A regional electricity network operator needs a small radio-flown quadcopter with a live nose camera (an FPV aircraft) to inspect lines and carry light loads to crews across rivers and ravines. It is bought by open tender under a framework contract. Crews must therefore be able to repair it with hand tools and fit stock batteries, propellers and catalogue electronics from any supplier. Aircraft get lost, so price matters: this is a middle-market product.

It flies outdoors, from dusty tracks and damp grass, but not in rain. Bare, it stands on the ground; loaded, it starts from the crew's launch stand. Crews lift it, loaded, by whatever part of the body comes to hand.

| Item | Target or limit |
|---|---|
| Volume | 3,000 a year |
| Propellers (stock) | 7 x 3.5 inch, three blades, 5 mm bore; 21,500 rpm under load |
| Battery (stock) | 22.2 V, 8 Ah, 1 kg, section up to 65 x 55 mm, XT60 plug (60 A lasting) |
| Payload | 1.5 kg |
| Mass without battery | 540 g |
| Hover with payload | at least 10 min |
| Full thrust | at least twice the loaded weight |
| Carrying case, propellers and long antenna off | 300 x 260 x 70 mm inside |
| Live picture | 10 km in line of sight |
| Camera (stock) | 19 mm between M2 mounting faces; tilt set by hand, 0 to 35° up |
| Clear view | no propeller within 30° either side of straight ahead |
| Knock at any motor, up or down | 100 N without lasting bend |
| Spare mounting | four M3 holes on a 30.5 mm square |
| Field repair | a broken arm replaced without soldering |

---

**What the aircraft has to lift**

Airframe, battery and payload come to about 0.6 + 1.0 + 1.5 = 3.1 kg, so each rotor carries 7.6 N in hover. An ideal 7-inch rotor needs 85 W for that. At half overall efficiency, four take 680 W, or 31 A at 22.2 V. Using 80% of 8 Ah gives 12 minutes.

The frame has three load cases: full thrust, estimated at 24.5 N a motor; the 100 N knock; and 30 N when the loaded aircraft is lifted by one deck.

**Keeping propellers out of the picture**

A square layout with a 310 mm diagonal puts the motors 219 mm apart. That leaves 41 mm between the discs, and the view is clear to only 28° either side with the camera tilted up 35°. I stretch the rectangle sideways to 236 x 201 mm on the same diagonal. The side gap becomes 58 mm, which takes a 47 mm wide nose, and the clear view is 38 to 40° over the tilt range. The fore-and-aft tip gap is still 23 mm.

**Where 2.5 kg hangs**

A battery on top would cover the boards and load the light decks. I hang battery and payload below, on a lower plate that also clamps the arms. Two 20 mm straps, 86 mm apart, go round its tongues. At an estimated 3.2 g they pull 39 N each, up to 15.6 mm from the tongue's root. Two strips of 5.5 x 2.5 mm carry that at about 53 MPa.

A 2 mm rubber pad stands 1.35 mm beyond the sunk screw heads, so the pack rests on rubber alone. The price is that the loaded aircraft lands on its pack, because the feet are only 6 mm high. A stone could pierce the lithium cells and start a fire, so a stiff skid plate must be strapped under the pack; drop tests must set its thickness, and it adds mass.

**Arms that break singly**

A one-piece frame wastes most of its plate, and one broken arm scraps it. Four separate arms lie between the 2.5 mm main and lower plates, each held by two M3 screws 14 mm apart. Carbon laminate would be lighter, but our plate supply doesn't include it. I take 7075-T6 and mill weight out from below.

An arm is 13 x 6 mm. A channel leaves a 1 mm top skin and walls that thicken from 2 to 3.3 mm toward the root. At the channel's inner end the section modulus is 46 mm³, so the knock gives 100 N x 108 mm / 46 = 235 MPa against a yield of 500. Full thrust gives under 60 MPa.

The boards stand 6 mm aft of the motors' centre and the pockets open downward, so the four arms are four different spares. Braces of FR4 glass-epoxy laminate, 2 mm thick, tie front and rear arms on each side. Their screws also hold the moulded TPU feet.

**Turning the propellers**

A gearbox would add mass and wear. A 1,350 rpm/V outrunner drives each propeller directly: 21,500 rpm needs 15.9 V of back EMF, which leaves 6.3 V for losses. It gives 7.1 mN m an ampere, so 24 A gives the rated 0.17 N m and 42 A the peak 0.30 N m. Hover needs about 0.30 x 7.6 / 24.5 = 0.09 N m.

The wound stator, magnets and 604 bearings are bought. Base, bell cap and shaft are turned, because bearing seats and air gap depend on concentricity: the gap is 0.2 mm. The bell lifts off after one screw. That screw clamps a rubber ring, squeezed by 0.45 mm, which preloads the bearings. Propeller thrust also pulls on this ring, so its stiffness needs testing.

**Three boards and a spare pattern**

Four motor bridges need 24 power transistors. Boards for the 30.5 mm pattern are about 36 mm wide, which is tight for these currents, so I use 46 mm boards on a 38 mm screw square. Speed controller, regulator and flight controller stand one above another on silicone spacers, open to the airflow.

The 30.5 mm pattern goes into the main plate, turned 45° to fall between the arms' roots. To use it, the crew takes off the boards and the lower plate.

**Camera cage, transmitter heat and antennas**

Two phenolic side plates stand in slots between main plate and nose deck and clamp the camera by friction. They are 0.08 mm higher than the 30 mm posts, so the cage has no play as drawn. The posts still need a length tolerance close enough to keep that pinch.

For 10 km at 5.8 GHz the path loses 128 dB. With 3 W sent and a 10 dB ground antenna, about -83 dBm arrives, so I choose a 3 W transmitter. It takes 9 V x 1.4 A and turns 9.6 W into heat. Its fins hang into the cage, and an alloy nose deck leads heat on into the posts. The rear deck carries no heat source and is phenolic. A flexible TPU mount on the rear posts holds the video antenna and the receiver's T antenna.

**Making 3,000 a year**

Plates and arms are milled from sheet, which needs no tooling and asks for rounded inside corners and pockets from one face. Posts are turned. The TPU parts are moulded, with draft. The pad is die-cut.

**Wiring and building it**

The main plate gets its nuts and posts first, then arms, lower plate, braces, feet and motors. Motor leads run along the arms under cloth tape and are soldered to the lowest board while it lies open, as are the battery leads and capacitor. The upper boards follow, then tail, camera and nose deck. The transmitter's plugs go in only once its deck is down, with tweezers. Propellers come last.

To change an arm, the crew unscrews motor, brace and foot, cuts the tape, takes the nut off one stack screw, and draws that screw and one arm screw. The leads stay soldered. A new motor does need an iron.

**Check against the brief**

- Volume: the processes suit 3,000 a year. Price: not costed, which must be done before release.
- Propellers: met for size. The shaft's 5.03 mm seat suits the 5.1 mm bore drawn but binds in one of exactly 5 mm, so its part in the hub must be turned to under 5 mm; 21,500 rpm under load to be tested.
- Battery: voltage, plug and section met. Full throttle draws about 4 x 42 = 168 A, so the flight controller holds the 10-second mean to the plug's 60 A.
- Payload 1.5 kg: the alloy tongues bear it, at 53 MPa against a yield of 500, but carbon ones are still to be calculated; strap grip to be tested. Round a full-size pack a strap needs about 245 mm and 60 mm of overlap, so 300 mm straps would have nothing left for the load. The straps are 500 mm long, and the other 195 mm take a load up to about 90 mm deep under the pack.
- Mass 540 g: missed. The estimate is 602 g before the skid plate, largely because of the alloy frame. The arms, main plate and lower plate, about 168 g of it, must go to bought-in carbon laminate: at 1.6 instead of 2.8 g/cm³ and equal volume they save about 72 g, which leaves about 10 g for the skid plate. That is 0.8 mm of carbon over 65 x 117 mm, hardly stiff, so more must be saved elsewhere. Where to save it, sections, price and the transmitter's cooling are still to be worked out, since a carbon main plate takes little heat from the posts.
- Hover: 12 min calculated, to be tested.
- Thrust: about 3.2 times the weight estimated, to be tested.
- Case: met, at about 270 x 235 mm and under 60 mm high.
- Picture at 10 km: to be tested.
- Camera: met; stops lie at 17° down and 41° up. The level lens stands about 5 mm ahead of its cage and takes the first knock, so the side plates must be lengthened past it.
- Clear view: met, 38° at worst.
- Knock: met by calculation for the alloy arms, still to be calculated for the carbon arms and main plate. The main plate, estimated at 190 MPa in alloy, and the joints are to be tested.
- Lifting: met at the rear deck, with about 29 MPa in its side rails, or 57 if one takes it all; phenolic laminate breaks at about 100. The alloy nose deck sees under 60 MPa, and an arm less than in the knock. Met by calculation at the side braces: 30 N at mid-length gives up to 30 x 140 / 4 = 1,050 N mm on a section modulus of 7 mm³, or 150 MPa. Phenolic laminate doesn't safely bear that, so the braces are FR4, which bears over 300 MPa in bending and weighs about 4 g more for the pair.
- Standing: met bare, as the feet reach 0.5 mm below the closed straps, if their spare length is folded aside. The launch stand's sizes must be asked of the buyer.
- Spare pattern: met, with the access noted above. Transmitters from any supplier: missed, as the nose deck has only a 14 mm hole square; it must get the common patterns too.
- Arm change without soldering: met.
- Dust and damp grass: to be tested, since the boards and windings are open; the boards need a protective lacquer, not specified yet. It must stay out of rain.

I still have to draw the skid plate, the carbon arms, main plate and lower plate, the thinner shaft seat in the hub, the longer side plates and the nose deck's further hole patterns; the model that follows has none of them. Until the skid plate is there, a safe landing on the pack is missed. All these changes hold up the release.

design.py (build123d, millimetres) builds the pieces and their assembly, and ends with product, the parts list, where each made piece names the folder of its shop programs. Its other words: bodies: what moves as one, the first standing still; joins: how the copies of a body hold; joints: a tree, each at 0 in the pose drawn; holds_by: the pair that keeps a setting, or hand, or load; stops: copies that meet at the end of a range; cables: drawn only; order: each copy with the way it comes from, and how far; show: about six seconds of the product at work; in_place: wound, tied or threaded where it sits; yearly: how many are made in a year; spec: the ratings, loads, sizes and flows of such a product; drives: what moves each axis; tools: tool points with their payload; balances: it walks, flies, swims or balances; tolerances: datums, sizes and fits that matter, by piece. Part 1 of 2:

FILE: design.py
"""7-inch long range FPV quadcopter. The nose points to -y, the aircraft's left is +x."""
import math
from functools import cache

from build123d import *


# ---------------------------------------------------------------- layout
MOTOR_X, MOTOR_Y = 118, 100.5  # motor axes from the centre
STACK, STACK_Y = 38, 6  # square of the stack screws, and its centre aft of the motors' centre
CORNERS = [(1, -1), (-1, -1), (-1, 1), (1, 1)]  # front left, front right, rear right, rear left
BLADE_ANGLES = [-20, 40, 29, 27]

FOOT_H, ARM_T, LOWER_T, MAIN_T, THIN_T = 6, 6, 2.5, 2.5, 2
# The lower plate lies under the arms' roots
ARM_Z = FOOT_H
ARM_TOP = ARM_Z + ARM_T
LOWER_Z = ARM_Z - LOWER_T
MAIN_TOP = ARM_TOP + MAIN_T
M2_HOLE, M3_HOLE = 2.2, 3.2

# ---------------------------------------------------------------- arms, braces, feet
# On an arm, s runs from the motor's axis to the stack and v across, toward the brace.
ARM_W, ARM_ROOT = 13, 7  # width, and length past the stack screw
ARM_HEAD = [(-23, 0, 6), (-13, 8.5, 12), (-7, 15, 5), (0.5, 11, 6), (8, 14.5, 5), (19, ARM_W / 2, 10)]  # s, v, radius
ARM_SCREW_PITCH = 14  # from the stack screw to the outer arm screw
SHAFT_OPENING = 9  # under the shaft's screw
# Three pockets in an arm's underside: under the motor, over the foot, and a channel whose walls thicken toward the root
HEAD_RIM, HEAD_FLOOR, HEAD_END, ARM_SKIN, POCKET_R = 1.5, 2, 27.5, 1, 2.5
FOOT_BAY = (12, 7.5, -1.2)  # length, width, v
CHANNEL_FROM, CHANNEL_SHORT, CHANNEL_WALLS = 47, 24, (2, 3.3)  # its start, its end before the stack screw, and the walls at both
FOOT_S, FOOT_V, FOOT_PITCH, BRACE_V = 37, 3, 8, 6
FOOT_L, FOOT_W, FOOT_TAPER_L, FOOT_TAPER_W, FOOT_R = 18, 14, 2, 0.5, 2
FOOT_POCKET = (10, 3.5, 4, -3)  # length, width, depth, v
INSERT_D, INSERT_L, INSERT_HOLE_L = 3, 4, 4.8
BRACE_S = (FOOT_S - FOOT_PITCH / 2, FOOT_S + FOOT_PITCH / 2)
BRACE_X, BRACE_WAIST, BRACE_FLARE, BRACE_END_V = 94, 10.5, 17, 3.2
BRACE_WAIST_Y, BRACE_FLARE_Y, BRACE_SLOT = 22, 62, (54, 18, 3.4)  # slot: y, length, width
WRAP_W, WRAP_T, WRAP_GAP = 19, 0.3, 26  # cloth tape, and its distance from the stack screw

# ---------------------------------------------------------------- plates and posts
LOBE, LOBE_W = 19, 14.5  # the plates reach so far along each arm, so wide
PRESS_NUT_HOLE, PRESS_NUT_D, PRESS_NUT_H, PRESS_NUT_SHANK = 4.2, 6.3, 1.5, 0.9
NOSE_Y, NOSE_W, TAIL_Y = -93, 47, 84
MAIN_NOSE = [(15, NOSE_Y, 5), (NOSE_W / 2, -77, 14), (NOSE_W / 2, -38, 8)]  # x, y, radius
MAIN_WAIST = (23, STACK_Y, 22)
MAIN_TAIL = [(18, 38, 3), (16.5, 62, 30), (18.5, TAIL_Y, 6), (4, TAIL_Y, 2), (3, 77, 2)]
SPARE_SQUARE = 30.5  # the standard FPV stack pattern of four M3, for catalogue boards; turned 45 degrees, between the arms' roots
CENTRE_HOLE = 32
PLATE_SKIN = 0.8  # over the pockets in the main plate's underside
MAIN_POCKETS = [[(11, -89, 3), (11, -80, 2), (7, -76, 3), (7, -57, 3), (10, -53, 3), (10, -20, 4)], [(8.5, 32, 3), (8.5, 52, 3)], [(9, 62, 3), (9, 73.5, 3)]]
HEAD_RECESS_D, HEAD_RECESS = 6.4, 1  # the screws' heads sink into the lower plate
# The battery's seat: a tongue fore and aft on the lower plate, each with a strap round it, and a rubber pad
TRAY_W, TRAY_L, TRAY_EAR, TRAY_HOLE = 36, 117, (1.5, 3), 28  # ear: how far it stands out, length
TRAY_WINDOW = (25, 32, 38)  # width, length, distance from the middle
BATTERY_STRAP_PITCH, BATTERY_STRAP_W, BATTERY_STRAP_T, PAD_T = 86, 20, 1, 2
POST_D, NOSE_POST_L, REAR_POST_L, POST_THREAD, POST_DRILL, POST_CHAMFER = 5, 30, 28, 7, 9, 0.3
NOSE_POSTS = [(side * x, y) for x, y in ((14.5, -75), (13.5, -31)) for side in (1, -1)]
REAR_POSTS = [(side * x, y) for x, y in ((12.5, 40), (10, 78)) for side in (1, -1)]
NOSE_DECK_Z, REAR_DECK_Z = MAIN_TOP + NOSE_POST_L, MAIN_TOP + REAR_POST_L
NOSE_DECK_W, NOTCH_Y = 36, -74.5
NOSE_DECK = [(9.3, NOTCH_Y, 4), (9.8, -82, 2), (19.5, -80, 4), (NOSE_DECK_W / 2, -69, 10), (NOSE_DECK_W / 2, -26.5, 4.5)]
REAR_DECK = [(17, 35.5, 4), (16.5, 45, 10), (13, 69, 14), (15, 82.5, 4)]
REAR_WINDOW = [(8, 44, 2), (6, 74, 2)]

# ---------------------------------------------------------------- camera cage
CAMERA_W, CAMERA_BACK, CAMERA_FRONT = 19, 9, 8  # FPV micro camera: 19 mm between its M2 mounting faces
CAMERA_Y, CAMERA_Z, CAMERA_TILT = -69.5, 31, 5
LENS_NECK_D, LENS_D, LENS_FROM, LENS_TO, GLASS_D = 14, 17.5, 19, 29, 12.5
CAMERA_THREAD, CAMERA_WASHER = 4, (5, 0.3)
TAB_Y, TAB_L, TAB_H, TAB_RELIEF, TAB_PLAY = -66, 7, 1.8, 2, 0.2
PINCH = 0.08  # a side plate is so much higher than the posts, and its tabs so much longer than their slots
SIDE_LOW, SIDE_HIGH = -PINCH / 2, NOSE_POST_L + PINCH / 2
SIDE_PLATE = [(-57, SIDE_LOW, 1.2), (-87, SIDE_LOW, 2), (-94.5, 11, 14), (-91, 24, 14), (-81, SIDE_HIGH, 3), (-57, SIDE_HIGH, 1.2)]  # y, z, radius
SIDE_X = (CAMERA_W + THIN_T) / 2
STRAP_Y, STRAP_W, STRAP_T, STRAP_SLOT = -58, 18, 1.5, 2.2
VTX_Y, VTX, VTX_H, VTX_HOLES, VTX_THREAD = -39, 18, 3.6, 14, 3
VTX_SINK = (8.4, 16, 29)  # heat sink that hangs into the cage, down to the air that passes under the camera
VTX_NECK, VTX_FINS, VTX_FIN_T = 7.5, 4, 0.9  # the neck holds the sockets; the fins lie along the flight
VTX_SOCKET_Z, COAX_PLUG = -4.8, (3.4, 3, 2)  # MMCX plug: diameter, length outside and inside
MMCX_D, MMCX_GRIP = 2.4, 0.01

# ---------------------------------------------------------------- motor 2807, heights above the arm
MOUNT_CIRCLE = 19  # the usual 2807 motor foot: four M3 on a 19 mm circle
BASE_D, BASE_T, SCALLOP_D = 27, 3.5, 10
TUBE_SHOULDER_D, TUBE_D, TUBE_TOP, LAND_D = 15.5, 14.5, 15, 10.6
BEARING_BORE, BEARING_D, BEARING_W, INNER_RING_D = 4, 12, 4, 6.4  # 604ZZ
JOURNAL_D = BEARING_BORE - 0.01  # a sliding fit in the inner rings
BEARING_SEAT = BEARING_D - 0.015
BEARING_Z = (1.5, TUBE_TOP - BEARING_W)
STATOR_D, STATOR_H, STATOR_Z, TEETH = 28, 7, 7, 12
YOKE_D, TOOTH_W, SHOE_T, SLOT_GAP, COIL_W, END_TURN = 17.5, 2, 0.9, 1.6, 4.5, 2
AIR_GAP, MAGNETS, MAGNET_ARC, GLUE = 0.2, 14, 20, 0.05
FINGER_L, MAGNET_SEAT, RING_PRESS = 1.5, 5.45, 0.04  # the cap's spigot is pressed into the ring, and ends in fingers that space the magnets
PUTTY = (0.8, 2, 15)  # thickness, height and arc of the dab that balances a bell
BELL_D, RING_BORE, RING_Z, RING_TOP = 32.6, 31, 4, 15.5
SPIGOT_BORE, CAP_RIM_Z, CAP_SHOULDER_Z, SEAT_Z, SEAT_D = 28.8, 17.5, 18.2, 20.5, 12.5
SPOKES, SPOKE_W, WINDOW_R, WINDOW_CORNER = 8, 1.8, (7.5, 14.2), 1.2
SHAFT_D, SHAFT_PRESS, SHAFT_TOP, THREAD_PITCH = 5, 0.03, 37, 0.8  # M5 propeller shaft
COLLAR_D, COLLAR_T = 6.2, 1.6
RELIEF_D, RELIEF_W = 4, 1.6
SHAFT_END_Z, END_THREAD, END_DRILL = 0.45, 5.5, 7  # squeezes the O-ring by 0.45, and by 0.1 with the narrowest bearings and thinnest cord
WASHER_D, WASHER_T, ORING_CORD = 7, 0.5, 1.5
EDGE = 0.3  # lead-in and edge chamfers

# ---------------------------------------------------------------- propeller 7 x 3.5, three blades
PROP_D, PROP_PITCH, BLADES = 177.8, 88.9, 3
HUB_D, HUB_H, HUB_BORE, HUB_DRAFT = 13.6, 8, 5.1, 0.7
HUB_POCKET = (4.7, 36, 1.4, 5.5)  # radius, arc, width and depth of three pockets underneath, between the blades
BLADE_Z, ROOT_HEIGHT, CONING = 3.7, 5.2, 3  # height of the chord's middle, most that a section rises, lift of the tip
NOSE_LAND = 0.2  # the parting band on the round leading edge
# place along the chord, and the shares of the thickness that lie above and below the chord line
AEROFOIL = [(0, 0, 0), (0.025, 0.24, 0.15), (0.1, 0.53, 0.21), (0.3, 0.82, 0.18), (0.55, 0.76, 0.11), (0.8, 0.42, 0.05), (1, 0, 0)]
# radius, chord, thickness, sweep of the chord's middle toward the leading edge, thickness of the trailing edge; the root flares into the hub
BLADE_ROWS = [(4, 9.4, 4.4, 0, 2), (7, 10, 3.8, 0, 1.5), (10, 11.8, 3.1, -0.1, 1), (17, 16.4, 2.4, -0.5, 0.5), (25, 19.2, 2.1, -0.8, 0.3), (34, 19.2, 1.9, -0.8, 0.3),
              (44, 17.3, 1.7, -0.5, 0.3), (54, 15.2, 1.5, 0, 0.3), (64, 12.8, 1.3, 0.3, 0.3), (73, 10.4, 1.1, 0.4, 0.3), (80, 8.4, 0.95, 0.3, 0.3),
              (85, 6.6, 0.8, 0, 0.3), (87.6, 4.8, 0.65, -0.4, 0.3), (PROP_D / 2 - 0.1, 2.6, 0.5, -0.9, 0.3)]
NUT_FLANGE, NUT_AF, NUT_H = 11, 8, 7.2  # flanged M5 lock nut

# ---------------------------------------------------------------- stack
BOARD, BOARD_T, BOARD_R, BOARD_HOLE = 46, 1.6, 4, 4
BATTERY_TAB = (28, 6)  # width and length behind the speed controller
SPACER_D, SPACER_H, DAMPER_T, STACK_WASHER_T = 5.6, 5.8, 1, 0.5  # the top board has silicone on both faces
STACK_SCREW_L = 42  # five threads come through the lock nut
BOARD_Z = [MAIN_TOP + PRESS_NUT_H + SPACER_H + level * (SPACER_H + BOARD_T) for level in range(3)]
PAD_X, PHASE_PITCH, BATTERY_PAD, BATTERY_HOLE = 20.6, 5.4, (5.5, 25.4), 3.6  # on the speed controller
PHASE_Y = [(k + 0.5) * PHASE_PITCH for k in range(3)]
HEADER_X, HEADER_PINS, HEADER_PITCH, HEADER_BAR = 19, 12, 2, 1.5
PIN, PIN_FOOT, PIN_SHORT = 0.5, 2.4, 1.4  # the pins don't bottom when the spacers are squeezed
# JST sockets: ways, pitch, extra width beyond the outer pins, depth, height
SH10, GH8, SH4 = (10, 1, 3, 4.3, 2.9), (8, 1.25, 4.5, 4.1, 4.2), (4, 1, 3, 4.3, 2.9)
GH4, ZE4 = (4, *GH8[1:]), (4, 1.5, 3.5, 4.3, 3.6)  # in the camera's back and the transmitter's neck
CAMERA_SOCKET_UP = 4
PLUG_OUT, PLUG_GRIP, SOCKET_INSET = 2, 0.04, 0.7
CAMERA_SOCKET_X, RECEIVER_SOCKET = 5, (-12.5, 8.5)
EDGE_PAD, EDGE_PAD_PITCH = 21.2, 3.2  # the flight controller's gold pads
VTX_POWER_PADS = [(9.5, -EDGE_PAD), (12.5, -EDGE_PAD)]  # on the regulator board
VTX_SIGNAL_PADS = [(-EDGE_PAD, -4 * EDGE_PAD_PITCH), (-EDGE_PAD, -3 * EDGE_PAD_PITCH)]  # on the flight controller

# ---------------------------------------------------------------- rear bay and tail
CAPACITOR_D, CAPACITOR_L, CAPACITOR_AT = 10, 20, (-6, 57)
TIE_W, TIE_T = 2.5, 1
RECEIVER, RECEIVER_AT, TAPE_T = (11, 18, 3.2), (8.5, 53), 1
XT60, XT60_PINS, XT60_AT, XT60_TILT = (16, 8.2, 16), 7.2, (0, 102, 50.5), 7  # XT60 male: width, height, length
CUP_D, CUP_L, PLUG_SLEEVE_D, PLUG_SLEEVE_L = 4.4, 4, 5.4, 11  # the plug's solder cups, and the heat-shrink sleeves over them
MOUNT_X, MOUNT_Y = REAR_POSTS[2]
SLEEVE_D, SLEEVE_TOP_D, SLEEVE_H, SLEEVE_GRIP = 9.6, 7.6, 12, 0.3
STRUT_W, STRUT_H, MOUNT_DRAFT = 3.4, 3, 3
WEB_END, WEB_H = (6.8, 10.5), 10.5  # a web from each sleeve to the socket's wall
CLIP_AT, CLIP_D, CLIP_L, CLIP_BORE, CLIP_MOUTH = (15.8, 20), 6.8, 8.6, 3.2, 2.2
DIPOLE_L, DIPOLE_D, DIPOLE_BODY, DIPOLE_TIP = 96, 1.8, (3.6, 37), (3.2, 10)
SMA_AT, SMA_TILT, SMA_D, SMA_AF, SMA_PITCH = (0, 12, 6.8), 11, 6.35, 8, 25.4 / 36  # SMA: 1/4-36 thread, 8 across flats
SMA_WALL, SMA_HOLE, SMA_BOSS_R, SMA_WALL_Y, SMA_THREAD, SMA_NUT = 2.5, 6.4, 6.4, 10, 11, 1.8
SMA_HEX_L, SMA_GRIP, SMA_COLLAR_Y, SMA_TAIL = 5, 0.2, 6.5, 11  # a collar grips the socket's whole hexagon
ANTENNA_FROM, ANTENNA_NUT = 6, 8
ANTENNA_ROWS = [(3.7, 8), (3.7, 11), (2.2, 21), (1.5, 22), (1.5, 82), (2.6, 83), (2.6, 85.5), (5.8, 86.5), (5.8, 100)]  # radius, length

# ---------------------------------------------------------------- wires
MOTOR_WIRE, BATTERY_WIRE, SIGNAL_WIRE = 1.9, 4.2, 0.9  # 18, 12 and 28 AWG silicone
WIRE_PITCH = 2
SLEEVE_S, SLEEVE_L = 17, 7  # heat-shrink sleeve at each motor

UP = (Align.CENTER, Align.CENTER, Align.MIN)
DOWN = (Align.CENTER, Align.CENTER, Align.MAX)


# ================================================================ helpers
def corner_arc(before, corner, after, radius):
    """Start, middle and end of the arc that rounds a corner."""
    a, b = (before - corner).normalized(), (after - corner).normalized()
    half = math.radians(a.get_angle(b)) / 2
    reach = radius / math.tan(half)
    return corner + a * reach, corner + (a + b).normalized() * (radius / math.sin(half) - radius), corner + b * reach


def rounded(corners):
    """A polygon of (x, y, radius) corners, each rounded to its own radius."""
    edges, ends = [], []
    for before, here, after in zip(corners[-1:] + corners[:-1], corners, corners[1:] + corners[:1]):
        start, middle, end = corner_arc(*(Vector(*p[:2]) for p in (before, here, after)), here[2])
        if here[2]:
            edges.append(Edge.make_three_point_arc(start, middle, end))
        ends.append((start, end))
    edges += [Edge.make_line(a[1], b[0]) for a, b in zip(ends, ends[1:] + ends[:1])]
    face = Face(Wire(edges))
    return face if face.normal_at().Z > 0 else -face


def both_sides(half):
    return half + [(-x, y, r) for x, y, r in reversed(half)]


def turned(profile):
    """A face in the XZ plane from (radius, z) corners, to revolve about Z."""
    return Face(Wire.make_polygon([(r, 0, z) for r, z in profile]))


def arm_vector(fore_aft):
    """From the left motor to its stack screw; fore_aft is -1 in front and 1 behind."""
    return Vector(STACK / 2 - MOTOR_X, STACK_Y + fore_aft * (STACK / 2 - MOTOR_Y))


def on_arm(corner, s, v=0, z=0):
    side, fore_aft = corner
    along = arm_vector(fore_aft).normalized()
    point = Vector(MOTOR_X, fore_aft * MOTOR_Y) + along * s + Vector(-along.Y, along.X) * (v * fore_aft)
    return Vector(side * point.X, point.Y, z)


def arm_frame(corner, s=0, v=0, z=0):
    return Location(Plane(on_arm(corner, s, v, z), x_dir=on_arm(corner, 1) - on_arm(corner, 0), z_dir=(0, 0, 1)))


def arm_length(fore_aft):
    return arm_vector(fore_aft).length


def lobe(fore_aft):
    """The two corners of a plate's lobe on a left arm, the one at the waist last."""
    return [(*tuple(on_arm((1, fore_aft), arm_length(fore_aft) - LOBE, v))[:2], 3) for v in (-LOBE_W / 2, LOBE_W / 2)]


STACK_HOLES = [on_arm(c, arm_length(c[1])) for c in CORNERS]
ARM_HOLES = [on_arm(c, arm_length(c[1]) - ARM_SCREW_PITCH) for c in CORNERS]
TIE_SLOTS = [(CAPACITOR_AT[0] + side * (CAPACITOR_D + TIE_T) / 2, CAPACITOR_AT[1]) for side in (1, -1)]


# ================================================================ frame
def arm(fore_aft, mirrored=False):
    length, lug, (bay_l, bay_w, bay_v) = arm_length(fore_aft), FOOT_V + FOOT_W / 2, FOOT_BAY
    root = [(length + ARM_ROOT, v, 2) for v in (ARM_W / 2, -ARM_W / 2)]
    seat = [(FOOT_S - FOOT_L / 2 - 3, ARM_W / 2, 3), (FOOT_S - FOOT_L / 2, lug, 3), (FOOT_S + FOOT_L / 2, lug, 4), (FOOT_S + FOOT_L / 2 + 7, ARM_W / 2, 10)]
    far_side = [(s, -v, r) for s, v, r in ARM_HEAD[:0:-1]]
    channel = [(s, ARM_W / 2 - wall, POCKET_R) for s, wall in zip((CHANNEL_FROM, length - CHANNEL_SHORT), CHANNEL_WALLS)]
    with BuildPart() as part:
        extrude(rounded(ARM_HEAD + seat + root + far_side), ARM_T)
        with BuildSketch():
            add(rounded(ARM_HEAD + [(HEAD_END, v, POCKET_R + HEAD_RIM) for v in (ARM_W / 2, -ARM_W / 2)] + far_side))
            offset(amount=-HEAD_RIM)
        extrude(amount=ARM_T - HEAD_FLOOR, mode=Mode.SUBTRACT)
        with BuildSketch():
            add(rounded(channel + [(s, -v, r) for s, v, r in reversed(channel)]))
            with Locations((FOOT_S, bay_v)):
                RectangleRounded(bay_l, bay_w, POCKET_R)
        extrude(amount=ARM_T - ARM_SKIN, mode=Mode.SUBTRACT)
        Hole(SHAFT_OPENING / 2)
        with PolarLocations(MOUNT_CIRCLE / 2, 4, 45):
            Hole(M3_HOLE / 2)
        with Locations((length, 0), (length - ARM_SCREW_PITCH, 0)):
            Hole(M3_HOLE / 2)
        with Locations(*[(s, BRACE_V) for s in BRACE_S]):
            Hole(M2_HOLE / 2)
        if mirrored:
            mirror(about=Plane.XZ, mode=Mode.REPLACE)
    return part.part


def make_front_arm():
    return arm(-1)


def make_front_arm_mirrored():
    return arm(-1, mirrored=True)


def make_rear_arm():
    return arm(1)


def make_rear_arm_mirrored():
    return arm(1, mirrored=True)


def tab_slots():
    """Each slot grips its tab by the ends; reliefs in the sides free the corners."""
    x, y, relief = (THIN_T + TAB_PLAY) / 2, (TAB_L - PINCH) / 2, TAB_RELIEF - 0.2
    deep, r = x + relief / 2, relief / 2 - 0.1
    end = [(x, y - relief, 0), (deep, y - relief, r), (deep, y, r)]
    with BuildSketch() as slots:
        with Locations((SIDE_X, TAB_Y), (-SIDE_X, TAB_Y)):
            add(rounded(both_sides([(a, -b, radius) for a, b, radius in reversed(end)] + end)))
    return slots.sketch


def make_main_plate():
    with BuildPart() as part:
        extrude(rounded(both_sides(MAIN_NOSE + lobe(-1)[1:] + [MAIN_WAIST] + lobe(1)[::-1] + MAIN_TAIL)), MAIN_T)
        for pocket in MAIN_POCKETS:
            extrude(rounded(both_sides(pocket)), MAIN_T - PLATE_SKIN, mode=Mode.SUBTRACT)
        with Locations(*STACK_HOLES, *ARM_HOLES):
            Hole(PRESS_NUT_HOLE / 2)
        with Locations(*NOSE_POSTS, *REAR_POSTS):
            Hole(M3_HOLE / 2)
        with Locations((0, STACK_Y)):
            Hole(CENTRE_HOLE / 2)
            with PolarLocations(SPARE_SQUARE / math.sqrt(2), 4):
                Hole(M3_HOLE / 2)
        with BuildSketch():
            with Locations(*[(side * (NOSE_DECK_W + STRAP_T) / 2, STRAP_Y) for side in (1, -1)]):
                SlotCenterToCenter(STRAP_W, STRAP_SLOT, rotation=90)
            with Locations(*TIE_SLOTS):
                SlotCenterToCenter(TIE_W, STRAP_SLOT, rotation=90)
        extrude(amount=MAIN_T, mode=Mode.SUBTRACT)
        extrude(tab_slots(), MAIN_T, mode=Mode.SUBTRACT)
    return part.part


def tray_windows():
    width, length, distance = TRAY_WINDOW
    with BuildSketch() as windows:
        with Locations((0, STACK_Y)):
            Circle(TRAY_HOLE / 2)
            with GridLocations(0, 2 * distance, 1, 2):
                RectangleRounded(width, length, 4)
    return windows.sketch


def make_lower_plate():
    """It clamps the arms and seats the battery. Each strap lies between a tongue's ears and the arms."""
    def tongue(fore_aft):
        x, end, (out, ear_l) = TRAY_W / 2, STACK_Y + fore_aft * TRAY_L / 2, TRAY_EAR
        a, b = (on_arm((1, fore_aft), s, -LOBE_W / 2) for s in (0, 1))
        root = a.Y + (b.Y - a.Y) * (x - a.X) / (b.X - a.X)
        return [(x + out, end, 1), (x + out, end - fore_aft * ear_l, 0.5), (x, end - fore_aft * (ear_l + 1), 2.2), (x, root, 2.2)] + lobe(fore_aft)

    with BuildPart() as part:
        extrude(rounded(both_sides(tongue(-1) + [MAIN_WAIST] + tongue(1)[::-1])), LOWER_T)
        with Locations(*[Plane(p, z_dir=(0, 0, -1)) for p in STACK_HOLES + ARM_HOLES]):
            CounterBoreHole(M3_HOLE / 2, HEAD_RECESS_D / 2, HEAD_RECESS)
        extrude(tray_windows(), LOWER_T, mode=Mode.SUBTRACT)
    return part.part


def make_battery_pad():
    """Self-adhesive rubber. It stands 1.35 beyond the screws' heads, so that the pack touches nothing else."""
    with BuildPart() as part:
        with BuildSketch():
            with Locations((0, STACK_Y)):
                RectangleRounded(TRAY_W, TRAY_L, 2)
            with Locations(*STACK_HOLES):
                Circle(HEAD_RECESS_D / 2 + 0.3, mode=Mode.SUBTRACT)
            add(tray_windows(), mode=Mode.SUBTRACT)
        extrude(amount=PAD_T)
    return part.part


def make_side_brace():
    """The left brace, about the middle of its waist; turned over, it is the right one."""
    def end(fore_aft, x):
        a, b = (on_arm((1, fore_aft), s, BRACE_END_V) for s in (0, 1))
        return (x, a.Y + (b.Y - a.Y) * (BRACE_X + x - a.X) / (b.X - a.X), 2)

    def edge(side):
        flare, waist = side * BRACE_FLARE / 2, side * BRACE_WAIST / 2
        return [end(-1, flare), (flare, -BRACE_FLARE_Y, 20), (waist, -BRACE_WAIST_Y, 100), (waist, BRACE_WAIST_Y, 100), (flare, BRACE_FLARE_Y, 20), end(1, flare)]

    slot_y, slot_l, slot_w = BRACE_SLOT
    with BuildPart() as part:
        extrude(rounded(edge(1) + edge(-1)[::-1]), THIN_T)
        with Locations(*[on_arm((1, fore_aft), s, BRACE_V) - Vector(BRACE_X, 0) for fore_aft in (-1, 1) for s in BRACE_S]):
            Hole(M2_HOLE / 2)
        with BuildSketch():
            with Locations((0, slot_y), (0, -slot_y)):
                SlotOverall(slot_l, slot_w, rotation=90)
        extrude(amount=THIN_T, mode=Mode.SUBTRACT)
    return part.part


def make_nose_deck():
    with BuildPart() as part:
        extrude(rounded(both_sides(NOSE_DECK)), THIN_T)
        with Locations(*NOSE_POSTS):
            Hole(M3_HOLE / 2)
        with Locations((0, VTX_Y)), GridLocations(VTX_HOLES, VTX_HOLES, 2, 2):
            Hole(M2_HOLE / 2)
        with BuildSketch(Plane.XY.shift_origin((0, VTX_Y))):
            RectangleRounded(VTX_SINK[0] + 1, VTX_SINK[1] + 1, 1.7)
        extrude(amount=THIN_T, mode=Mode.SUBTRACT)
        extrude(tab_slots(), THIN_T, mode=Mode.SUBTRACT)
    return part.part


def make_rear_deck():
    with BuildPart() as part:
        extrude(rounded(both_sides(REAR_DECK)), THIN_T)
        extrude(rounded(both_sides(REAR_WINDOW)), THIN_T, mode=Mode.SUBTRACT)
        with Locations(*REAR_POSTS):
            Hole(M3_HOLE / 2)
    return part.part


def make_side_plate():
    """Drawn flat: x runs aft and y up. Beside each tab a round relief lets the shoulder seat."""
    def tab(z, way):
        a, b, r = TAB_Y + way * TAB_L / 2, TAB_Y - way * TAB_L / 2, TAB_RELIEF / 2 - 0.1
        deep, tip, wide = z + way * TAB_RELIEF * 0.6, z - way * TAB_H, way * TAB_RELIEF
        return [(a + wide, z, 0), (a + wide, deep, r), (a, deep, r), (a, tip, 0.5), (b, tip, 0.5), (b, deep, r), (b - wide, deep, r), (b - wide, z, 0)]

    with BuildPart() as part:
        extrude(rounded(SIDE_PLATE[:1] + tab(SIDE_LOW, 1) + SIDE_PLATE[1:-1] + tab(SIDE_HIGH, -1) + SIDE_PLATE[-1:]), THIN_T)
        with Locations((CAMERA_Y, CAMERA_Z - MAIN_TOP)):
            Hole(M2_HOLE / 2)
    return part.part


def post(length):
    with BuildPart() as part:
        Cylinder(POST_D / 2, length, align=UP)
        chamfer(part.edges().filter_by(GeomType.CIRCLE), POST_CHAMFER)
        for end in (Plane.XY, Plane((0, 0, length), z_dir=(0, 0, -1))):
            with Locations(end):
                Cylinder(1.5, POST_THREAD, align=UP, mode=Mode.SUBTRACT)  # M3
                Cylinder(1.25, POST_DRILL, align=UP, mode=Mode.SUBTRACT)
    return part.part


def make_nose_post():
    return post(NOSE_POST_L)


def make_rear_post():
    return post(REAR_POST_L)


# ================================================================ moulded TPU
def make_foot():
    pocket_l, pocket_w, pocket_h, pocket_v = FOOT_POCKET
    with BuildPart() as part:
        with BuildSketch():
            RectangleRounded(FOOT_L - 2 * FOOT_TAPER_L, FOOT_W - 2 * FOOT_TAPER_W, FOOT_R)
        with BuildSketch(Plane.XY.offset(FOOT_H)):
            RectangleRounded(FOOT_L, FOOT_W, FOOT_R)
        loft()
        fillet(part.faces().sort_by(Axis.Z)[0].edges(), 0.8)
        with Locations((0, BRACE_V - FOOT_V, FOOT_H)), GridLocations(FOOT_PITCH, 0, 2, 1):
            Hole(INSERT_D / 2, INSERT_HOLE_L)
        with BuildSketch(Plane((0, pocket_v, FOOT_H))):
            SlotOverall(pocket_l, pocket_w)
        extrude(amount=-pocket_h, taper=MOUNT_DRAFT, mode=Mode.SUBTRACT)
    return part.part


SMA_PLANE = Plane(SMA_AT, x_dir=(1, 0, 0), z_dir=(0, math.cos(math.radians(SMA_TILT)), math.sin(math.radians(SMA_TILT))))


def sma_seat(reach):
    """The room of the SMA socket: a tight hexagon pocket, and the hole for its thread."""
    with BuildPart() as part:
        with BuildSketch(SMA_PLANE):
            RegularPolygon((SMA_AF - SMA_GRIP) / 2, 6, major_radius=False)
        extrude(amount=-reach)
        with Locations(SMA_PLANE):
            Cylinder(SMA_HOLE / 2, SMA_WALL + 1, align=UP)
    return part.part


def clip_room(side):
    """A clip's bore and mouth. The bore ends at the antenna's body: the shoulder behind it passes only the wire."""
    inner = CLIP_AT[0] - CLIP_L / 2
    with BuildPart() as part:
        for length, bore, mouth in ((DIPOLE_BODY[1] / 2 - inner, CLIP_BORE, CLIP_MOUTH), (CLIP_L, DIPOLE_D, DIPOLE_D)):
            with BuildSketch(Plane.YZ.offset(side * inner)):
                with Locations((CLIP_AT[1], 0)):
                    Circle(bore / 2)
                    Rectangle(mouth, CLIP_D, align=(Align.CENTER, Align.MAX))
            extrude(amount=side * length)
    return part.part


def sma_wall(front, half_width):
    """From y = front back to the nut's seat: round over the socket, and spreading to the plate."""
    with BuildPart() as part:
        with BuildSketch(Plane.XZ.offset(-front)) as wall:
            with Locations((0, SMA_AT[2])):
                Circle(SMA_BOSS_R)
            Trapezoid(2 * half_width, STRUT_H - 0.5, 80, align=(Align.CENTER, Align.MIN))
            make_hull(wall.edges())
        extrude(amount=-12)
        split(bisect_by=SMA_PLANE.offset(SMA_WALL), keep=Keep.BOTTOM)
        split(bisect_by=Plane((0, front, 0), z_dir=(0, 1, -math.tan(math.radians(2)))))
    return part.part


def make_antenna_mount():
    """About the middle between the rear posts, on the main plate."""
    clip_x, clip_y = CLIP_AT
    strut_x = clip_x - 1.6
    wall_x = (MOUNT_X + strut_x) / 2
    with BuildPart() as part:
        add(sma_wall(SMA_WALL_Y, wall_x))
        add(sma_wall(SMA_COLLAR_Y, SMA_BOSS_R + 0.8))
        for side in (1, -1):
            for start, end, height in (((MOUNT_X, 2), (strut_x, clip_y - 4), STRUT_H), ((MOUNT_X - 0.5, 1), WEB_END, WEB_H)):
                with BuildSketch():
                    SlotCenterPoint((side * (start[0] + end[0]) / 2, (start[1] + end[1]) / 2), (side * end[0], end[1]), STRUT_W)
                extrude(amount=height, taper=MOUNT_DRAFT)
            with Locations((side * MOUNT_X, 0)):
                Cone(SLEEVE_D / 2, SLEEVE_TOP_D / 2, SLEEVE_H, align=UP)
                Hole((POST_D - SLEEVE_GRIP) / 2)
            with Locations(Location((side * clip_x, clip_y, 0), (0, 90, 0))):
                Cylinder(CLIP_D / 2, CLIP_L)
            add(clip_room(side), mode=Mode.SUBTRACT)
        add(sma_seat(SMA_TAIL), mode=Mode.SUBTRACT)
    return part.part


# ================================================================ motor
def make_motor_base():
    seat, land, tube, shoulder = BEARING_SEAT / 2, LAND_D / 2, TUBE_D / 2 - GLUE / 2, TUBE_SHOULDER_D / 2
    floor, ceiling = BEARING_Z[0] + BEARING_W, BEARING_Z[1]
    with BuildPart() as part:
        revolve(turned([(seat + EDGE, 0), (BASE_D / 2, 0), (BASE_D / 2, BASE_T - EDGE), (BASE_D / 2 - EDGE, BASE_T), (shoulder, BASE_T), (shoulder, STATOR_Z),
                        (tube, STATOR_Z), (tube, TUBE_TOP - EDGE), (tube - EDGE, TUBE_TOP), (seat + EDGE, TUBE_TOP), (seat, TUBE_TOP - EDGE),
                        (seat, ceiling), (land, ceiling), (land, floor), (seat, floor), (seat, EDGE)]), Axis.Z)
        with PolarLocations(BASE_D / 2, 4):  # open between the four legs, for air and the leads
            Hole(SCALLOP_D / 2)
        with PolarLocations(MOUNT_CIRCLE / 2, 4, 45):
            Hole(1.5)  # M3
    return part.part


def cap_window():
    inner, outer = WINDOW_R
    with BuildSketch() as window:
        Circle(outer)
        Circle(inner, mode=Mode.SUBTRACT)
        half = math.pi / SPOKES
        apex = SPOKE_W / 2 / math.sin(half)
        Polygon((apex, 0), (apex + BELL_D, -BELL_D * math.tan(half)), (apex + BELL_D, BELL_D * math.tan(half)), align=None, mode=Mode.INTERSECT)
        fillet(window.vertices(), WINDOW_CORNER)
    return window.sketch


CAP_Z, MAGNET_STOP = TUBE_TOP + COLLAR_T, STATOR_Z + STATOR_H + GLUE
LIP_Z = MAGNET_STOP - FINGER_L
CAP_CROWN = [(BELL_D / 2, CAP_RIM_Z), (BELL_D / 2 - (CAP_SHOULDER_Z - CAP_RIM_Z), CAP_SHOULDER_Z), (SPIGOT_BORE / 2, CAP_SHOULDER_Z),
             (SEAT_D / 2 + 0.5, SEAT_Z - 0.5), (SEAT_D / 2, SEAT_Z)]


def make_bell_cap():
    bore, rim, spigot = SHAFT_D / 2, BELL_D / 2, (RING_BORE + RING_PRESS) / 2
    with BuildPart() as part:
        revolve(turned([(bore, CAP_Z + EDGE), (bore + EDGE, CAP_Z), (SPIGOT_BORE / 2, CAP_Z), (SPIGOT_BORE / 2, LIP_Z), (spigot - EDGE, LIP_Z),
                        (spigot, LIP_Z + EDGE), (spigot, RING_TOP), (rim, RING_TOP), *CAP_CROWN, (bore, SEAT_Z)]), Axis.Z)
        with BuildSketch():
            with PolarLocations(0, SPOKES):
                add(cap_window())
        extrude(amount=SEAT_Z, mode=Mode.SUBTRACT)
        with PolarLocations(RING_BORE / 2, MAGNETS, MAGNET_ARC / 2):
            Box(4, MAGNET_SEAT, MAGNET_STOP, align=UP, mode=Mode.SUBTRACT)
    return part.part


def make_flux_ring():
    with BuildPart() as part:
        with BuildSketch(Plane.XY.offset(RING_Z)):
            Circle(BELL_D / 2)
            Circle(RING_BORE / 2, mode=Mode.SUBTRACT)
        extrude(amount=RING_TOP - RING_Z)
        chamfer(part.edges().group_by(Axis.Z)[0].sort_by(SortBy.RADIUS)[-1], EDGE)
    return part.part


THREAD_FROM = SEAT_Z + 4 + RELIEF_W  # the plain seat goes on into the propeller's hub and centres it


def make_motor_shaft():
    journal, seat, thread = JOURNAL_D / 2, (SHAFT_D + SHAFT_PRESS) / 2, SHAFT_D / 2
    with BuildPart() as part:
        revolve(turned([(0, SHAFT_END_Z), (journal - EDGE, SHAFT_END_Z), (journal, SHAFT_END_Z + EDGE), (journal, TUBE_TOP), (COLLAR_D / 2, TUBE_TOP),
                        (COLLAR_D / 2, CAP_Z), (seat, CAP_Z), (seat, THREAD_FROM - RELIEF_W), (RELIEF_D / 2, THREAD_FROM - RELIEF_W),
                        (RELIEF_D / 2, THREAD_FROM), (thread, THREAD_FROM), (thread, SHAFT_TOP - 0.6), (thread - 0.6, SHAFT_TOP), (0, SHAFT_TOP)]), Axis.Z)
        with Locations((0, 0, SHAFT_END_Z)):
            Cylinder(1, END_THREAD, align=UP, mode=Mode.SUBTRACT)  # M2
            Cylinder(0.8, END_DRILL, align=UP, mode=Mode.SUBTRACT)
    return part.part


def make_stator_core():
    with BuildPart() as part:
        with BuildSketch(Plane.XY.offset(STATOR_Z)):
            Circle(STATOR_D / 2)
            Circle(STATOR_D / 2 - SHOE_T, mode=Mode.SUBTRACT)
            with PolarLocations(STATOR_D / 2, TEETH, 180 / TEETH):
                Rectangle(4 * SHOE_T, SLOT_GAP, mode=Mode.SUBTRACT)
            with PolarLocations((STATOR_D - SHOE_T) / 4, TEETH):
                Rectangle((STATOR_D - SHOE_T) / 2, TOOTH_W)
            Circle(YOKE_D / 2)
            Circle(TUBE_D / 2, mode=Mode.SUBTRACT)
        extrude(amount=STATOR_H)
    return part.part


def make_stator_winding():
    inner, outer = YOKE_D / 2 + 0.05, STATOR_D / 2 - SHOE_T - 0.25
    with BuildPart() as coil:
        with BuildSketch(Plane((inner, 0, STATOR_Z + STATOR_H / 2), x_dir=(0, 1, 0), z_dir=(1, 0, 0))):
            RectangleRounded(COIL_W, STATOR_H + 2 * END_TURN, COIL_W * 0.45)
            Rectangle(TOOTH_W, STATOR_H, mode=Mode.SUBTRACT)
        extrude(amount=outer - inner)
    with BuildPart() as part:
        with PolarLocations(0, TEETH):
            add(coil.part)
        with BuildSketch(Plane.XY.offset(STATOR_Z - END_TURN + 0.4)):  # the wires that link the coils
            Circle(inner + 0.8)
            Circle(inner - 0.5, mode=Mode.SUBTRACT)
        extrude(amount=1)
    return part.part


def make_magnet():
    inner, outer = STATOR_D / 2 + AIR_GAP, RING_BORE / 2 - GLUE / 2
    with BuildPart() as part:
        revolve(turned([(inner, STATOR_Z), (outer, STATOR_Z), (outer, STATOR_Z + STATOR_H), (inner, STATOR_Z + STATOR_H)]), Axis.Z, MAGNET_ARC)
    return part.part


def make_balancing_putty():
    """Inside the ring's skirt, below the magnets. Its place and size differ from bell to bell."""
    (thick, high, arc), outer, low = PUTTY, RING_BORE / 2, RING_Z + 0.5
    with BuildPart() as part:
        revolve(turned([(outer - thick, low), (outer, low), (outer, low + high), (outer - thick, low + high)]), Axis.Z, arc)
    return part.part


def ring(outer, bore, height):
    with BuildPart() as part:
        Cylinder(outer / 2, height, align=UP)
        Hole(bore / 2)
    return part.part


def make_bearing_outer_ring():
    """With its balls and shields, which stand back from the faces."""
    with BuildPart() as part:
        add(ring(BEARING_D, INNER_RING_D + 0.1, BEARING_W))
        with Locations((0, 0, 0), (0, 0, BEARING_W)):
            Cylinder(LAND_D / 2 - 0.1, 0.6, mode=Mode.SUBTRACT)
    return part.part


def make_bearing_inner_ring():
    return ring(INNER_RING_D, BEARING_BORE, BEARING_W)


def make_shaft_washer():
    return ring(WASHER_D, M2_HOLE, WASHER_T)


def make_o_ring():
    with BuildPart() as part:
        Torus((BEARING_BORE + ORING_CORD) / 2, ORING_CORD / 2)
    return part.part


def make_lead_sleeve():
    with BuildPart() as part:
        with BuildSketch(Plane.YZ.shift_origin((0, 0, WIRE_PITCH / 2 + WRAP_T))):
            SlotOverall(3 * WIRE_PITCH + 2 * WRAP_T, WIRE_PITCH + 2 * WRAP_T)
            SlotOverall(3 * WIRE_PITCH, WIRE_PITCH, mode=Mode.SUBTRACT)
        extrude(amount=SLEEVE_L)
    return part.part


# ================================================================ propellers
def blade_line(row):
    """Half the chord seen from above, its height and its slope: the helix of the pitch, eased toward the hub."""
    radius, chord = row[:2]
    angle = min(math.atan(PROP_PITCH / (2 * math.pi * radius)), math.asin(ROOT_HEIGHT / chord) if chord > ROOT_HEIGHT else math.pi / 2, math.radians(32))
    return chord / 2 * math.cos(angle), BLADE_Z + CONING * (2 * radius / PROP_D) ** 1.5, math.tan(angle)


def blade_section(row, hand):
    """A cambered aerofoil with a round nose. hand is 1 if it turns anticlockwise seen from above, with its leading edge at +y."""
    radius, _, thickness, sweep, tail = row
    half, height, slope = blade_line(row)

    def skin(way):
        points = []
        for back, above, below in AEROFOIL:
            land = NOSE_LAND + (tail - NOSE_LAND) * back
            rise = land / 2 + (above if way > 0 else below) * (thickness - (NOSE_LAND + tail) / 2)
            points.append(Vector(radius, hand * (sweep + half * (1 - 2 * back)), height + slope * half * (1 - 2 * back) + way * rise))
        return Edge.make_spline(points, parameters=[(back + 0.002) ** 0.5 for back, _, _ in AEROFOIL])

    top, under = skin(1), skin(-1)
    return Face(Wire([top, Edge.make_line(top @ 1, under @ 1), under, Edge.make_line(under @ 0, top @ 0)]))


@cache
def propeller(hand):
    with BuildPart() as blade:
        loft([blade_section(row, hand) for row in BLADE_ROWS])
    lean, (pocket_r, pocket_arc, pocket_w, pocket_h) = HUB_H * math.tan(math.radians(HUB_DRAFT)), HUB_POCKET
    with BuildPart() as part:
        Cone(HUB_D / 2, HUB_D / 2 - lean, HUB_H, rotation=(0, 0, 180), align=UP)
        with PolarLocations(0, BLADES):
            add(blade.part)
        Cone(HUB_BORE / 2, HUB_BORE / 2 + lean, HUB_H, align=UP, mode=Mode.SUBTRACT)
        with BuildSketch():
            with PolarLocations(0, BLADES, 180 / BLADES):
                SlotArc(Edge.make_circle(pocket_r, start_angle=-pocket_arc / 2, end_angle=pocket_arc / 2), pocket_w)
        extrude(amount=pocket_h, taper=1, mode=Mode.SUBTRACT)
    return part.part


def make_propeller_cw():
    return propeller(-1)


def make_propeller_ccw():
    return propeller(1)


# ================================================================ boards, bare
def board(tab=None):
    half = BOARD / 2
    side = [(half, -half, BOARD_R), (half, half, BOARD_R)] + ([(tab[0] / 2, half, 1), (tab[0] / 2, half + tab[1], 1.5)] if tab else [])
    with BuildPart() as part:
        extrude(rounded(both_sides(side)), BOARD_T)
        with GridLocations(STACK, STACK, 2, 2):
            Hole(BOARD_HOLE / 2)
    return part.part


def make_speed_controller():
    with BuildPart() as part:
        add(board(BATTERY_TAB))
        with Locations((0, BATTERY_PAD[1])), GridLocations(2 * BATTERY_PAD[0], 0, 2, 1):
            Hole(BATTERY_HOLE / 2)
    return part.part


def make_regulator_board():
    return board()


def make_flight_controller():
    return board()


# ================================================================ bought electrics
def socket_width(kind):
    return (kind[0] - 1) * kind[1] + kind[2]


def socket_room(kind):
    depth, height = kind[3:]
    with BuildPart() as part:
        with Locations((0, 0, height / 2)):
            Box(socket_width(kind) - 1.4, depth - 1.3, height - 1, align=(Align.CENTER, Align.MIN, Align.CENTER))
    return part.part


def socket(kind):
    """A JST socket lying on z = 0, its mouth at y = 0 and open to -y."""
    with BuildPart() as part:
        Box(socket_width(kind), *kind[3:], align=(Align.CENTER, Align.MIN, Align.MIN))
        add(socket_room(kind), mode=Mode.SUBTRACT)
    return part.part


def plug(kind):
    depth, height = kind[3:]
    with BuildPart() as part:
        with Locations((0, 0, height / 2)):
            Box(socket_width(kind) - 1.4 + PLUG_GRIP, depth - 1.3, height - 1, align=(Align.CENTER, Align.MIN, Align.CENTER))
            Box(socket_width(kind) - 0.6, PLUG_OUT, height - 0.4, align=(Align.CENTER, Align.MAX, Align.CENTER))
    return part.part


def make_pin_header():
    with BuildPart() as part:
        with Locations((0, 0, PIN)):
            Box(HEADER_PITCH, HEADER_PINS * HEADER_PITCH, HEADER_BAR - PIN, align=UP)
        with GridLocations(0, HEADER_PITCH, 1, HEADER_PINS):
            Box(PIN, PIN, HEADER_BAR, align=UP, mode=Mode.SUBTRACT)
    return part.part


def make_header_pin():
    with BuildPart() as part:
        Box(PIN, PIN, SPACER_H - PIN_SHORT, align=UP)
        Box(PIN_FOOT, PIN, PIN, align=(Align.MIN, Align.CENTER, Align.MIN))
    return part.part


def make_pin_socket():
    with BuildPart() as part:
        with Locations((0, 0, SPACER_H)):
            Box(HEADER_PITCH + 0.4, HEADER_PINS * HEADER_PITCH + 0.4, SPACER_H - HEADER_BAR - 0.8, align=DOWN)
        with GridLocations(0, HEADER_PITCH, 1, HEADER_PINS):
            Box(PIN, PIN, SPACER_H - 0.5, align=UP, mode=Mode.SUBTRACT)
    return part.part


# The sockets of camera and transmitter, each in its unit's coordinates
CAMERA_INLET = Pos(0, CAMERA_SOCKET_UP + GH4[4] / 2, -CAMERA_BACK) * Rot(90, 0, 0)
VTX_INLET = Pos(0, VTX_SINK[1] / 2, VTX_SOCKET_Z - ZE4[4] / 2) * Rot(0, 0, 180)
VTX_OUTLET = Pos(-VTX_SINK[0] / 2, 0, VTX_SOCKET_Z) * Rot(0, -90, 0)


def make_camera():
    """About its pivot, looking along +z."""
    with BuildPart() as part:
        with BuildSketch(Plane.XY.offset(-CAMERA_BACK)):
            RectangleRounded(CAMERA_W, CAMERA_W, 2)
        extrude(amount=CAMERA_BACK + CAMERA_FRONT)
        chamfer(part.faces().sort_by(Axis.Z)[-1].edges(), 1.2)
        neck, barrel = LENS_NECK_D / 2, LENS_D / 2
        revolve(turned([(0, CAMERA_FRONT), (neck + 1, CAMERA_FRONT), (neck + 1, CAMERA_FRONT + 1.5), (neck, CAMERA_FRONT + 1.5), (neck, LENS_FROM - 3),
                        (neck - 1, LENS_FROM - 3), (neck - 1, LENS_FROM), (barrel - 0.6, LENS_FROM), (barrel, LENS_FROM + 0.6), (barrel, LENS_TO - 0.6),
                        (barrel - 0.6, LENS_TO), (GLASS_D / 2 + 0.6, LENS_TO), (GLASS_D / 2, LENS_TO - 0.6), (GLASS_D / 2, LENS_TO - 2), (0, LENS_TO - 2)]), Axis.Z)
        with Locations(*[Plane((side * CAMERA_W / 2, 0, 0), z_dir=(side, 0, 0)) for side in (1, -1)]):
            Hole(1, CAMERA_THREAD)
        add(CAMERA_INLET * socket_room(GH4), mode=Mode.SUBTRACT)
    return part.part


def make_camera_lens():
    with BuildPart() as part:
        with BuildSketch(Plane.XZ):
            with BuildLine():
                Polyline((0, LENS_TO - 0.2), (0, LENS_TO - 2), (GLASS_D / 2, LENS_TO - 2), (GLASS_D / 2, LENS_TO - 1.4))
                TangentArc((0, LENS_TO - 0.2), (GLASS_D / 2, LENS_TO - 1.4), tangent=(1, 0))
            make_face()
        revolve(axis=Axis.Z)
    return part.part


def make_video_transmitter():
    sink_w, sink_l, sink_h = VTX_SINK
    pitch = (sink_w - VTX_FIN_T) / (VTX_FINS - 1)
    with BuildPart() as part:
        Box(VTX, VTX, 1, align=UP)
        Box(VTX - 0.8, VTX - 0.8, VTX_H, align=UP)  # shield can
        fillet(part.faces().sort_by(Axis.Z)[-1].edges(), 0.4)
        with BuildSketch():
            RectangleRounded(sink_w, sink_l, 0.5)
        extrude(amount=-sink_h)
        with Locations((0, 0, -sink_h)), GridLocations(pitch, 0, VTX_FINS - 1, 1):
            Box(pitch - VTX_FIN_T, sink_l, sink_h - VTX_NECK, align=UP, mode=Mode.SUBTRACT)
        with GridLocations(VTX_HOLES, VTX_HOLES, 2, 2):
            Cylinder(1, VTX_THREAD, align=UP, mode=Mode.SUBTRACT)
        add(VTX_INLET * socket_room(ZE4), mode=Mode.SUBTRACT)
        with Locations(VTX_OUTLET):
            Cylinder(MMCX_D / 2, COAX_PLUG[2], align=DOWN, mode=Mode.SUBTRACT)
    return part.part


def make_coaxial_plug():
    across, outside, inside = COAX_PLUG
    with BuildPart() as part:
        Cylinder(across / 2, outside, align=UP)
        Cylinder((MMCX_D + MMCX_GRIP) / 2, inside, align=DOWN)
    return part.part


def make_receiver():
    with BuildPart() as part:
        Box(*RECEIVER, align=UP)
        fillet(part.edges().filter_by(Axis.Y), 1)
    return part.part


def make_foam_tape():
    with BuildPart() as part:
        Box(RECEIVER[0] - 2, RECEIVER[1] - 2, TAPE_T, align=UP)
    return part.part


def make_capacitor():
    with BuildPart() as part:
        Cylinder(CAPACITOR_D / 2, CAPACITOR_L)
        fillet(part.edges().filter_by(GeomType.CIRCLE), 0.6)
        with Locations((0, 0, CAPACITOR_L / 2 - 2.5)):
            Torus(CAPACITOR_D / 2 + 0.4, 0.8, mode=Mode.SUBTRACT)
    return part.part

def make_battery_plug():
    """XT60, its leads at z = 0 and its mouth toward +z."""
    width, height, length = XT60

    def section(wall):
        x, y, cut = width / 2 - wall, height / 2 - wall, 2.4
        return rounded([(-x, -y, 0.6), (x - cut, -y, 0.6), (x, cut - y, 0.6), (x, y - cut, 0.6), (x - cut, y, 0.6), (-x, y, 0.6)])

    with BuildPart() as part:
        extrude(section(0), length)
        extrude(Pos(0, 0, length) * section(0.9), -8, mode=Mode.SUBTRACT)
        with Locations((0, 0, length - 8)), GridLocations(XT60_PINS, 0, 2, 1):
            Cylinder(1.75, 7, align=UP)
        with GridLocations(XT60_PINS, 0, 2, 1):
            Cylinder(CUP_D / 2, CUP_L, align=DOWN)
        with Locations((-1, height / 2, 3.5), (-1, -height / 2, 3.5)):  # finger grips
            Box(10, 0.8, 4, mode=Mode.SUBTRACT)
        with Locations((width / 2, 0, 3.5), (-width / 2, 0, 3.5)):
            Box(0.8, height, 4, mode=Mode.SUBTRACT)
    return part.part


def make_sma_socket():
    with BuildPart() as part:
        with BuildSketch():
            RegularPolygon(SMA_AF / 2, 6, major_radius=False)
        extrude(amount=-SMA_HEX_L)
        Cylinder(SMA_D / 2, SMA_THREAD, align=UP)
        Cylinder(1.8, SMA_TAIL, align=DOWN)
    return part.part


def hexagon_nut(across_flats, height, thread, depth=None):
    with BuildPart() as part:
        with BuildSketch():
            RegularPolygon(across_flats / 2, 6, major_radius=False)
        extrude(amount=height)
        flat, corner = across_flats / 2, across_flats * 0.6
        rise = (corner - flat) * math.tan(math.radians(30))
        revolve(turned([(0, 0), (flat, 0), (corner, rise), (corner, height - rise), (flat, height), (0, height)]), Axis.Z, mode=Mode.INTERSECT)
        Cylinder(thread / 2, depth or height, align=UP, mode=Mode.SUBTRACT)
    return part.part


def make_video_antenna():
    with BuildPart() as part:
        revolve(turned([(0, ANTENNA_NUT), *ANTENNA_ROWS, (0, ANTENNA_ROWS[-1][1])]), Axis.Z)
        fillet(part.edges().group_by(Axis.Z)[-1].filter_by(GeomType.CIRCLE), 2.5)
    return part.part


def make_receiver_antenna():
    (body_d, body_l), (tip_d, tip_l) = DIPOLE_BODY, DIPOLE_TIP
    with BuildPart() as part:
        with Locations((0, 0, (DIPOLE_L - tip_l) / 2), (0, 0, (tip_l - DIPOLE_L) / 2)):
            Cylinder(tip_d / 2, tip_l)
        Cylinder(body_d / 2, body_l)
        fillet(part.edges().filter_by(GeomType.CIRCLE), 0.6)
        Cylinder(DIPOLE_D / 2, DIPOLE_L - tip_l)
    return part.part


# ================================================================ straps and fasteners
def band(outside, inside, width):
    """A closed band about Z."""
    with BuildPart() as part:
        extrude(outside, width / 2, both=True)
        extrude(inside, width / 2, both=True, mode=Mode.SUBTRACT)
    return part.part


def make_nose_strap():
    """Round the nose deck and through the main plate; its free end laps over the top and down the left side."""
    x, top, t = NOSE_DECK_W / 2, NOSE_DECK_Z + THIN_T - ARM_TOP, STRAP_T
    lap = [(x + t, MAIN_T + 2, 0), (x + 2 * t, MAIN_T + 2, t / 2), (x + 2 * t, top + 2 * t, 4 * t)]
    outside = rounded([(x + t, -t, t), *lap, (-x - t, top + 2 * t, 3 * t), (-x - t, -t, t)])
    return band(outside, rounded(both_sides([(x, 0, 0), (x, top, 0)])), STRAP_W)


def make_battery_strap():
    """Closed round a tongue and its pad, without its lap and spare length. It opens to a pack of 65 x 55"""
    x, low, t = TRAY_W / 2, -LOWER_T - PAD_T, BATTERY_STRAP_T
    return band(rounded(both_sides([(x + t, low - t, t), (x + t, t, t)])), rounded(both_sides([(x, low, 0), (x, 0, 0)])), BATTERY_STRAP_W)


def make_wire_wrap():
    def loop(t):
        x = ARM_W / 2 + t
        return rounded(both_sides([(x, -ARM_T - t, t), (x, t, t), (1.5 * WIRE_PITCH + t / 2, WIRE_PITCH + 0.2 + t, 1 + t)]))

    return band(loop(WRAP_T), loop(0), WRAP_W)


def make_cable_tie():
    """Round the capacitor and through the main plate, about the capacitor's axis."""
    r, low = CAPACITOR_D / 2, CAPACITOR_D / 2 + MAIN_T
    with BuildPart() as part:
        with BuildSketch():
            for t, mode in ((TIE_T, Mode.ADD), (0, Mode.SUBTRACT)):
                Circle(r + t, mode=mode)
                Rectangle(2 * (r + t), low + t, align=(Align.CENTER, Align.MAX), mode=mode)
        extrude(amount=TIE_W / 2, both=True)
        with Locations((0, r, 0)):
            Box(5, 3.6, 4.7, align=(Align.CENTER, Align.MIN, Align.CENTER))
    return part.part


def make_stack_spacer():
    with BuildPart() as part:
        Cylinder(SPACER_D / 2, SPACER_H, align=UP)
        fillet(part.edges().filter_by(GeomType.CIRCLE), 0.4)
        Cylinder(BOARD_HOLE / 2, SPACER_H + BOARD_T, align=UP)
        Hole(1.5)
    return part.part


def make_press_nut():
    with BuildPart() as part:
        Cylinder(PRESS_NUT_D / 2, PRESS_NUT_H, align=UP)
        Cylinder(PRESS_NUT_HOLE / 2, PRESS_NUT_SHANK, align=DOWN)
        Hole(1.5)
    return part.part


def make_foot_insert():
    with BuildPart() as part:
        Cylinder(INSERT_D / 2, INSERT_L, align=DOWN)
        Hole(1)
    return part.part


def make_propeller_nut():
    with BuildPart() as part:
        add(hexagon_nut(NUT_AF, NUT_H - 2, SHAFT_D))
        revolve(turned([(0, 0), (NUT_FLANGE / 2, 0), (NUT_FLANGE / 2, 0.8), (3.8, 1.6), (3.8, NUT_H - 0.8), (3.1, NUT_H), (0, NUT_H)]), Axis.Z)
        Hole(SHAFT_D / 2)
    return part.part


def make_stack_nut():
    with BuildPart() as part:
        add(hexagon_nut(5.5, 2.4, 3))
        with Locations((0, 0, 2.4)):
            Cone(2.6, 2.2, 1.6, align=UP)
        Hole(1.5)
    return part.part


def screw(d, length):
    """ISO 7380 button head in M3, ISO 7045 pan head in M2."""
    head_d, rim, head_h, top_d = {3: (5.7, 0.3, 1.65, 2.6), 2: (4, 0.7, 1.6, 2.4)}[d]
    with BuildPart() as part:
        with BuildSketch(Plane.XZ):
            with BuildLine():
                Polyline((top_d / 2, head_h), (0, head_h), (0, -length), (d * 0.38, -length), (d / 2, d * 0.12 - length), (d / 2, 0), (head_d / 2, 0), (head_d / 2, rim))
                RadiusArc((head_d / 2, rim), (top_d / 2, head_h), -d)
            make_face()
        revolve(axis=Axis.Z)
        with BuildSketch(Plane.XY.offset(head_h)):
            if d == 3:
                RegularPolygon(1, 6, major_radius=False)
            else:
                with PolarLocations(0, 2, angular_range=180):
                    Rectangle(2, 0.5)
        extrude(amount=-1, mode=Mode.SUBTRACT)
    return part.part


# ================================================================ places
FLIP = Rot(180, 0, 0)
MOTORS = [arm_frame(c, z=ARM_TOP) for c in CORNERS]
BRACE_SCREWS = [(c, s) for c in CORNERS for s in BRACE_S]
ESC, REGULATOR, CONTROLLER = (Pos(0, STACK_Y, z + BOARD_T) for z in BOARD_Z)  # their top faces
HARNESS_SOCKETS = [top * Pos(0, SOCKET_INSET - BOARD / 2) for top in (ESC, REGULATOR)]
CAMERA_SOCKET = CONTROLLER * Pos(CAMERA_SOCKET_X, BOARD / 2 - SOCKET_INSET) * Rot(0, 0, 180)
UPRIGHT_SOCKET = CONTROLLER * Pos(RECEIVER_SOCKET[0], RECEIVER_SOCKET[1] - SH4[4] / 2, SH4[3]) * Rot(-90, 0, 0)
CAMERA = Pos(0, CAMERA_Y, CAMERA_Z) * Rot(90 - CAMERA_TILT, 0, 0)
CAMERA_PIVOTS = [CAMERA * Rot(0, side * 90, 0) * Pos(0, 0, CAMERA_W / 2 + THIN_T) for side in (1, -1)]
TRANSMITTER = Pos(0, VTX_Y, NOSE_DECK_Z + THIN_T)
MOUNT = Pos(0, MOUNT_Y, MAIN_TOP)
SMA = MOUNT * Location(SMA_PLANE)
BATTERY_PLUG = Pos(XT60_AT) * Rot(XT60_TILT - 90, 0, 0)
CAPACITOR = Pos(*CAPACITOR_AT, MAIN_TOP + CAPACITOR_D / 2) * Rot(90, 0, 0)
RECEIVER_PLACE = Pos(*RECEIVER_AT, MAIN_TOP + TAPE_T)
PLUG_SLEEVES = [BATTERY_PLUG * Pos(side * XT60_PINS / 2, 0, -PLUG_SLEEVE_L) for side in (-1, 1)]
STACK_TOP = BOARD_Z[2] + BOARD_T


def foot_place(corner):
    return arm_frame(corner, FOOT_S, FOOT_V) * Rot(0, 0, 0 if corner[0] == corner[1] else 180)


def wrap_end(corner):
    return arm_length(corner[1]) - WRAP_GAP
